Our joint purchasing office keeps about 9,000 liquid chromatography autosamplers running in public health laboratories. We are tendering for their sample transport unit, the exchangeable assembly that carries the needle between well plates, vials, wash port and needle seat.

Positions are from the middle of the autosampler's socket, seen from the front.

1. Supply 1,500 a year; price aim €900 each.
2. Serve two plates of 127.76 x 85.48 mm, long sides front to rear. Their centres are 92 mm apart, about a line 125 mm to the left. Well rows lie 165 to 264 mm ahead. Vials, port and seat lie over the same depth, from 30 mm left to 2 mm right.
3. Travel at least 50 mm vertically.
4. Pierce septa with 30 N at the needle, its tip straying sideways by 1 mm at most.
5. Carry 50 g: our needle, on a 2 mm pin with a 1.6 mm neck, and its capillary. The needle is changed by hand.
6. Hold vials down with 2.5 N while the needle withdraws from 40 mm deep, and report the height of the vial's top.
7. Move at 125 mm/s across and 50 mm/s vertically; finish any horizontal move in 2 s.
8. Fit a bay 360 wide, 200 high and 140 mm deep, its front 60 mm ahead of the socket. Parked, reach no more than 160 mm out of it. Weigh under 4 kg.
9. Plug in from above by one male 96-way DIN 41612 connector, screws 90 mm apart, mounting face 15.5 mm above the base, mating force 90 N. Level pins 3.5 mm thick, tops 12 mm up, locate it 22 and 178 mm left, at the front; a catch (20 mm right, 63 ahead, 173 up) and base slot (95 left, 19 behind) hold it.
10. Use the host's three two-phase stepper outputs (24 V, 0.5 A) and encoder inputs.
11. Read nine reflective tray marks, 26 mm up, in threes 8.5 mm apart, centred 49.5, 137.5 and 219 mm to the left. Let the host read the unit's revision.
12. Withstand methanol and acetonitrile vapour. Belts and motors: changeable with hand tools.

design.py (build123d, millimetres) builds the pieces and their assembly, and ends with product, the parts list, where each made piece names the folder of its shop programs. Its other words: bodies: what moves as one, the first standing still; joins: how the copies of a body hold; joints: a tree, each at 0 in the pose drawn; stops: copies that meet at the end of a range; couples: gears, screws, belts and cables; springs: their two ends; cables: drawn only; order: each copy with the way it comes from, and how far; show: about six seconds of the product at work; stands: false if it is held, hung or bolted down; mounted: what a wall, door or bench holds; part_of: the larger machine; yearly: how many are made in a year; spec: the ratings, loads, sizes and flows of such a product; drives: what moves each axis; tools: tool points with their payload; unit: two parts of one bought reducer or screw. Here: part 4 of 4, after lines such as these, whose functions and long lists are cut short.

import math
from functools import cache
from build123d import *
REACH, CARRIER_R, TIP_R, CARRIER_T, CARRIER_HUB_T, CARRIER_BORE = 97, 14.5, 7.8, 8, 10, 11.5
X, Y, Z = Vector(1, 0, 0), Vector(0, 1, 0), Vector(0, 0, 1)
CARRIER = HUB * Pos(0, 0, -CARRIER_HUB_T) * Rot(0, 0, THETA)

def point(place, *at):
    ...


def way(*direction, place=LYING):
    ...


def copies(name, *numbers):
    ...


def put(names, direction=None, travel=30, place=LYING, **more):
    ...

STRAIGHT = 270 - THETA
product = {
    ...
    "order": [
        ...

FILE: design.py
        {"group": "carrier", "steps": [put("Carrier-1"), put("Cord sheave-1", Z), put("Cord pin-1", Y, 20, CARRIER), put("@runner", Z), put("Carrier board-1", Z), put(copies("Board screw", 1, 2), Z),
                                       put("Needle clamp-1", -Z), put("Tip plate-1", -Z), put(copies("Pusher bush", 1, 2), -Z), put(copies("Tip screw", 1, 2), -Z), put("Carrier lid-1", Z),
                                       put(copies("Lid screw", 1, 2, 3, 4), -Z), put("@foot", -Z, 70), put("Yoke-1", Z)]},
        put("@carrier", -Z, 12), put(copies("Carrier screw", 1, 2, 3), -Z), put("Plug-7", -Y, 10),
    ],
    "show": [
        {"move": {"theta": STRAIGHT, "x": -70}, "seconds": 1.2}, {"move": {"z": -18, "pusher": 8}, "seconds": 0.6}, {"move": {"z": -21, "pusher": 11}, "seconds": 0.4, "steady": True},
        {"move": {"z": -50, "pusher": 40}, "seconds": 0.9}, {"move": {"z": -10, "pusher": 0}, "seconds": 1}, {"move": {"z": 0, "x": -130, "theta": STRAIGHT + 90}, "seconds": 0.9},
        {"move": {"z": -30}, "seconds": 0.8}, {"move": {"z": 0, "theta": STRAIGHT + 166}, "seconds": 0.8}, {"move": {"x": 0, "theta": 0}, "seconds": 1.8},
    ],
    "stands": False, "mounted": ["Back-1", "Floor-1"], "part_of": "liquid chromatography autosampler",
    "spec": {"grams": 3200, "volts": 24,
             "loads": [{"on": "Carrier-1", "newtons": 30, "way": way(0, 0, 1), "at": point(CARRIER, REACH, 0, 0)},  # piercing a septum
                       {"on": "Connector-1", "newtons": 90, "way": way(0, 0, 1)}]},  # mating 96 contacts
}
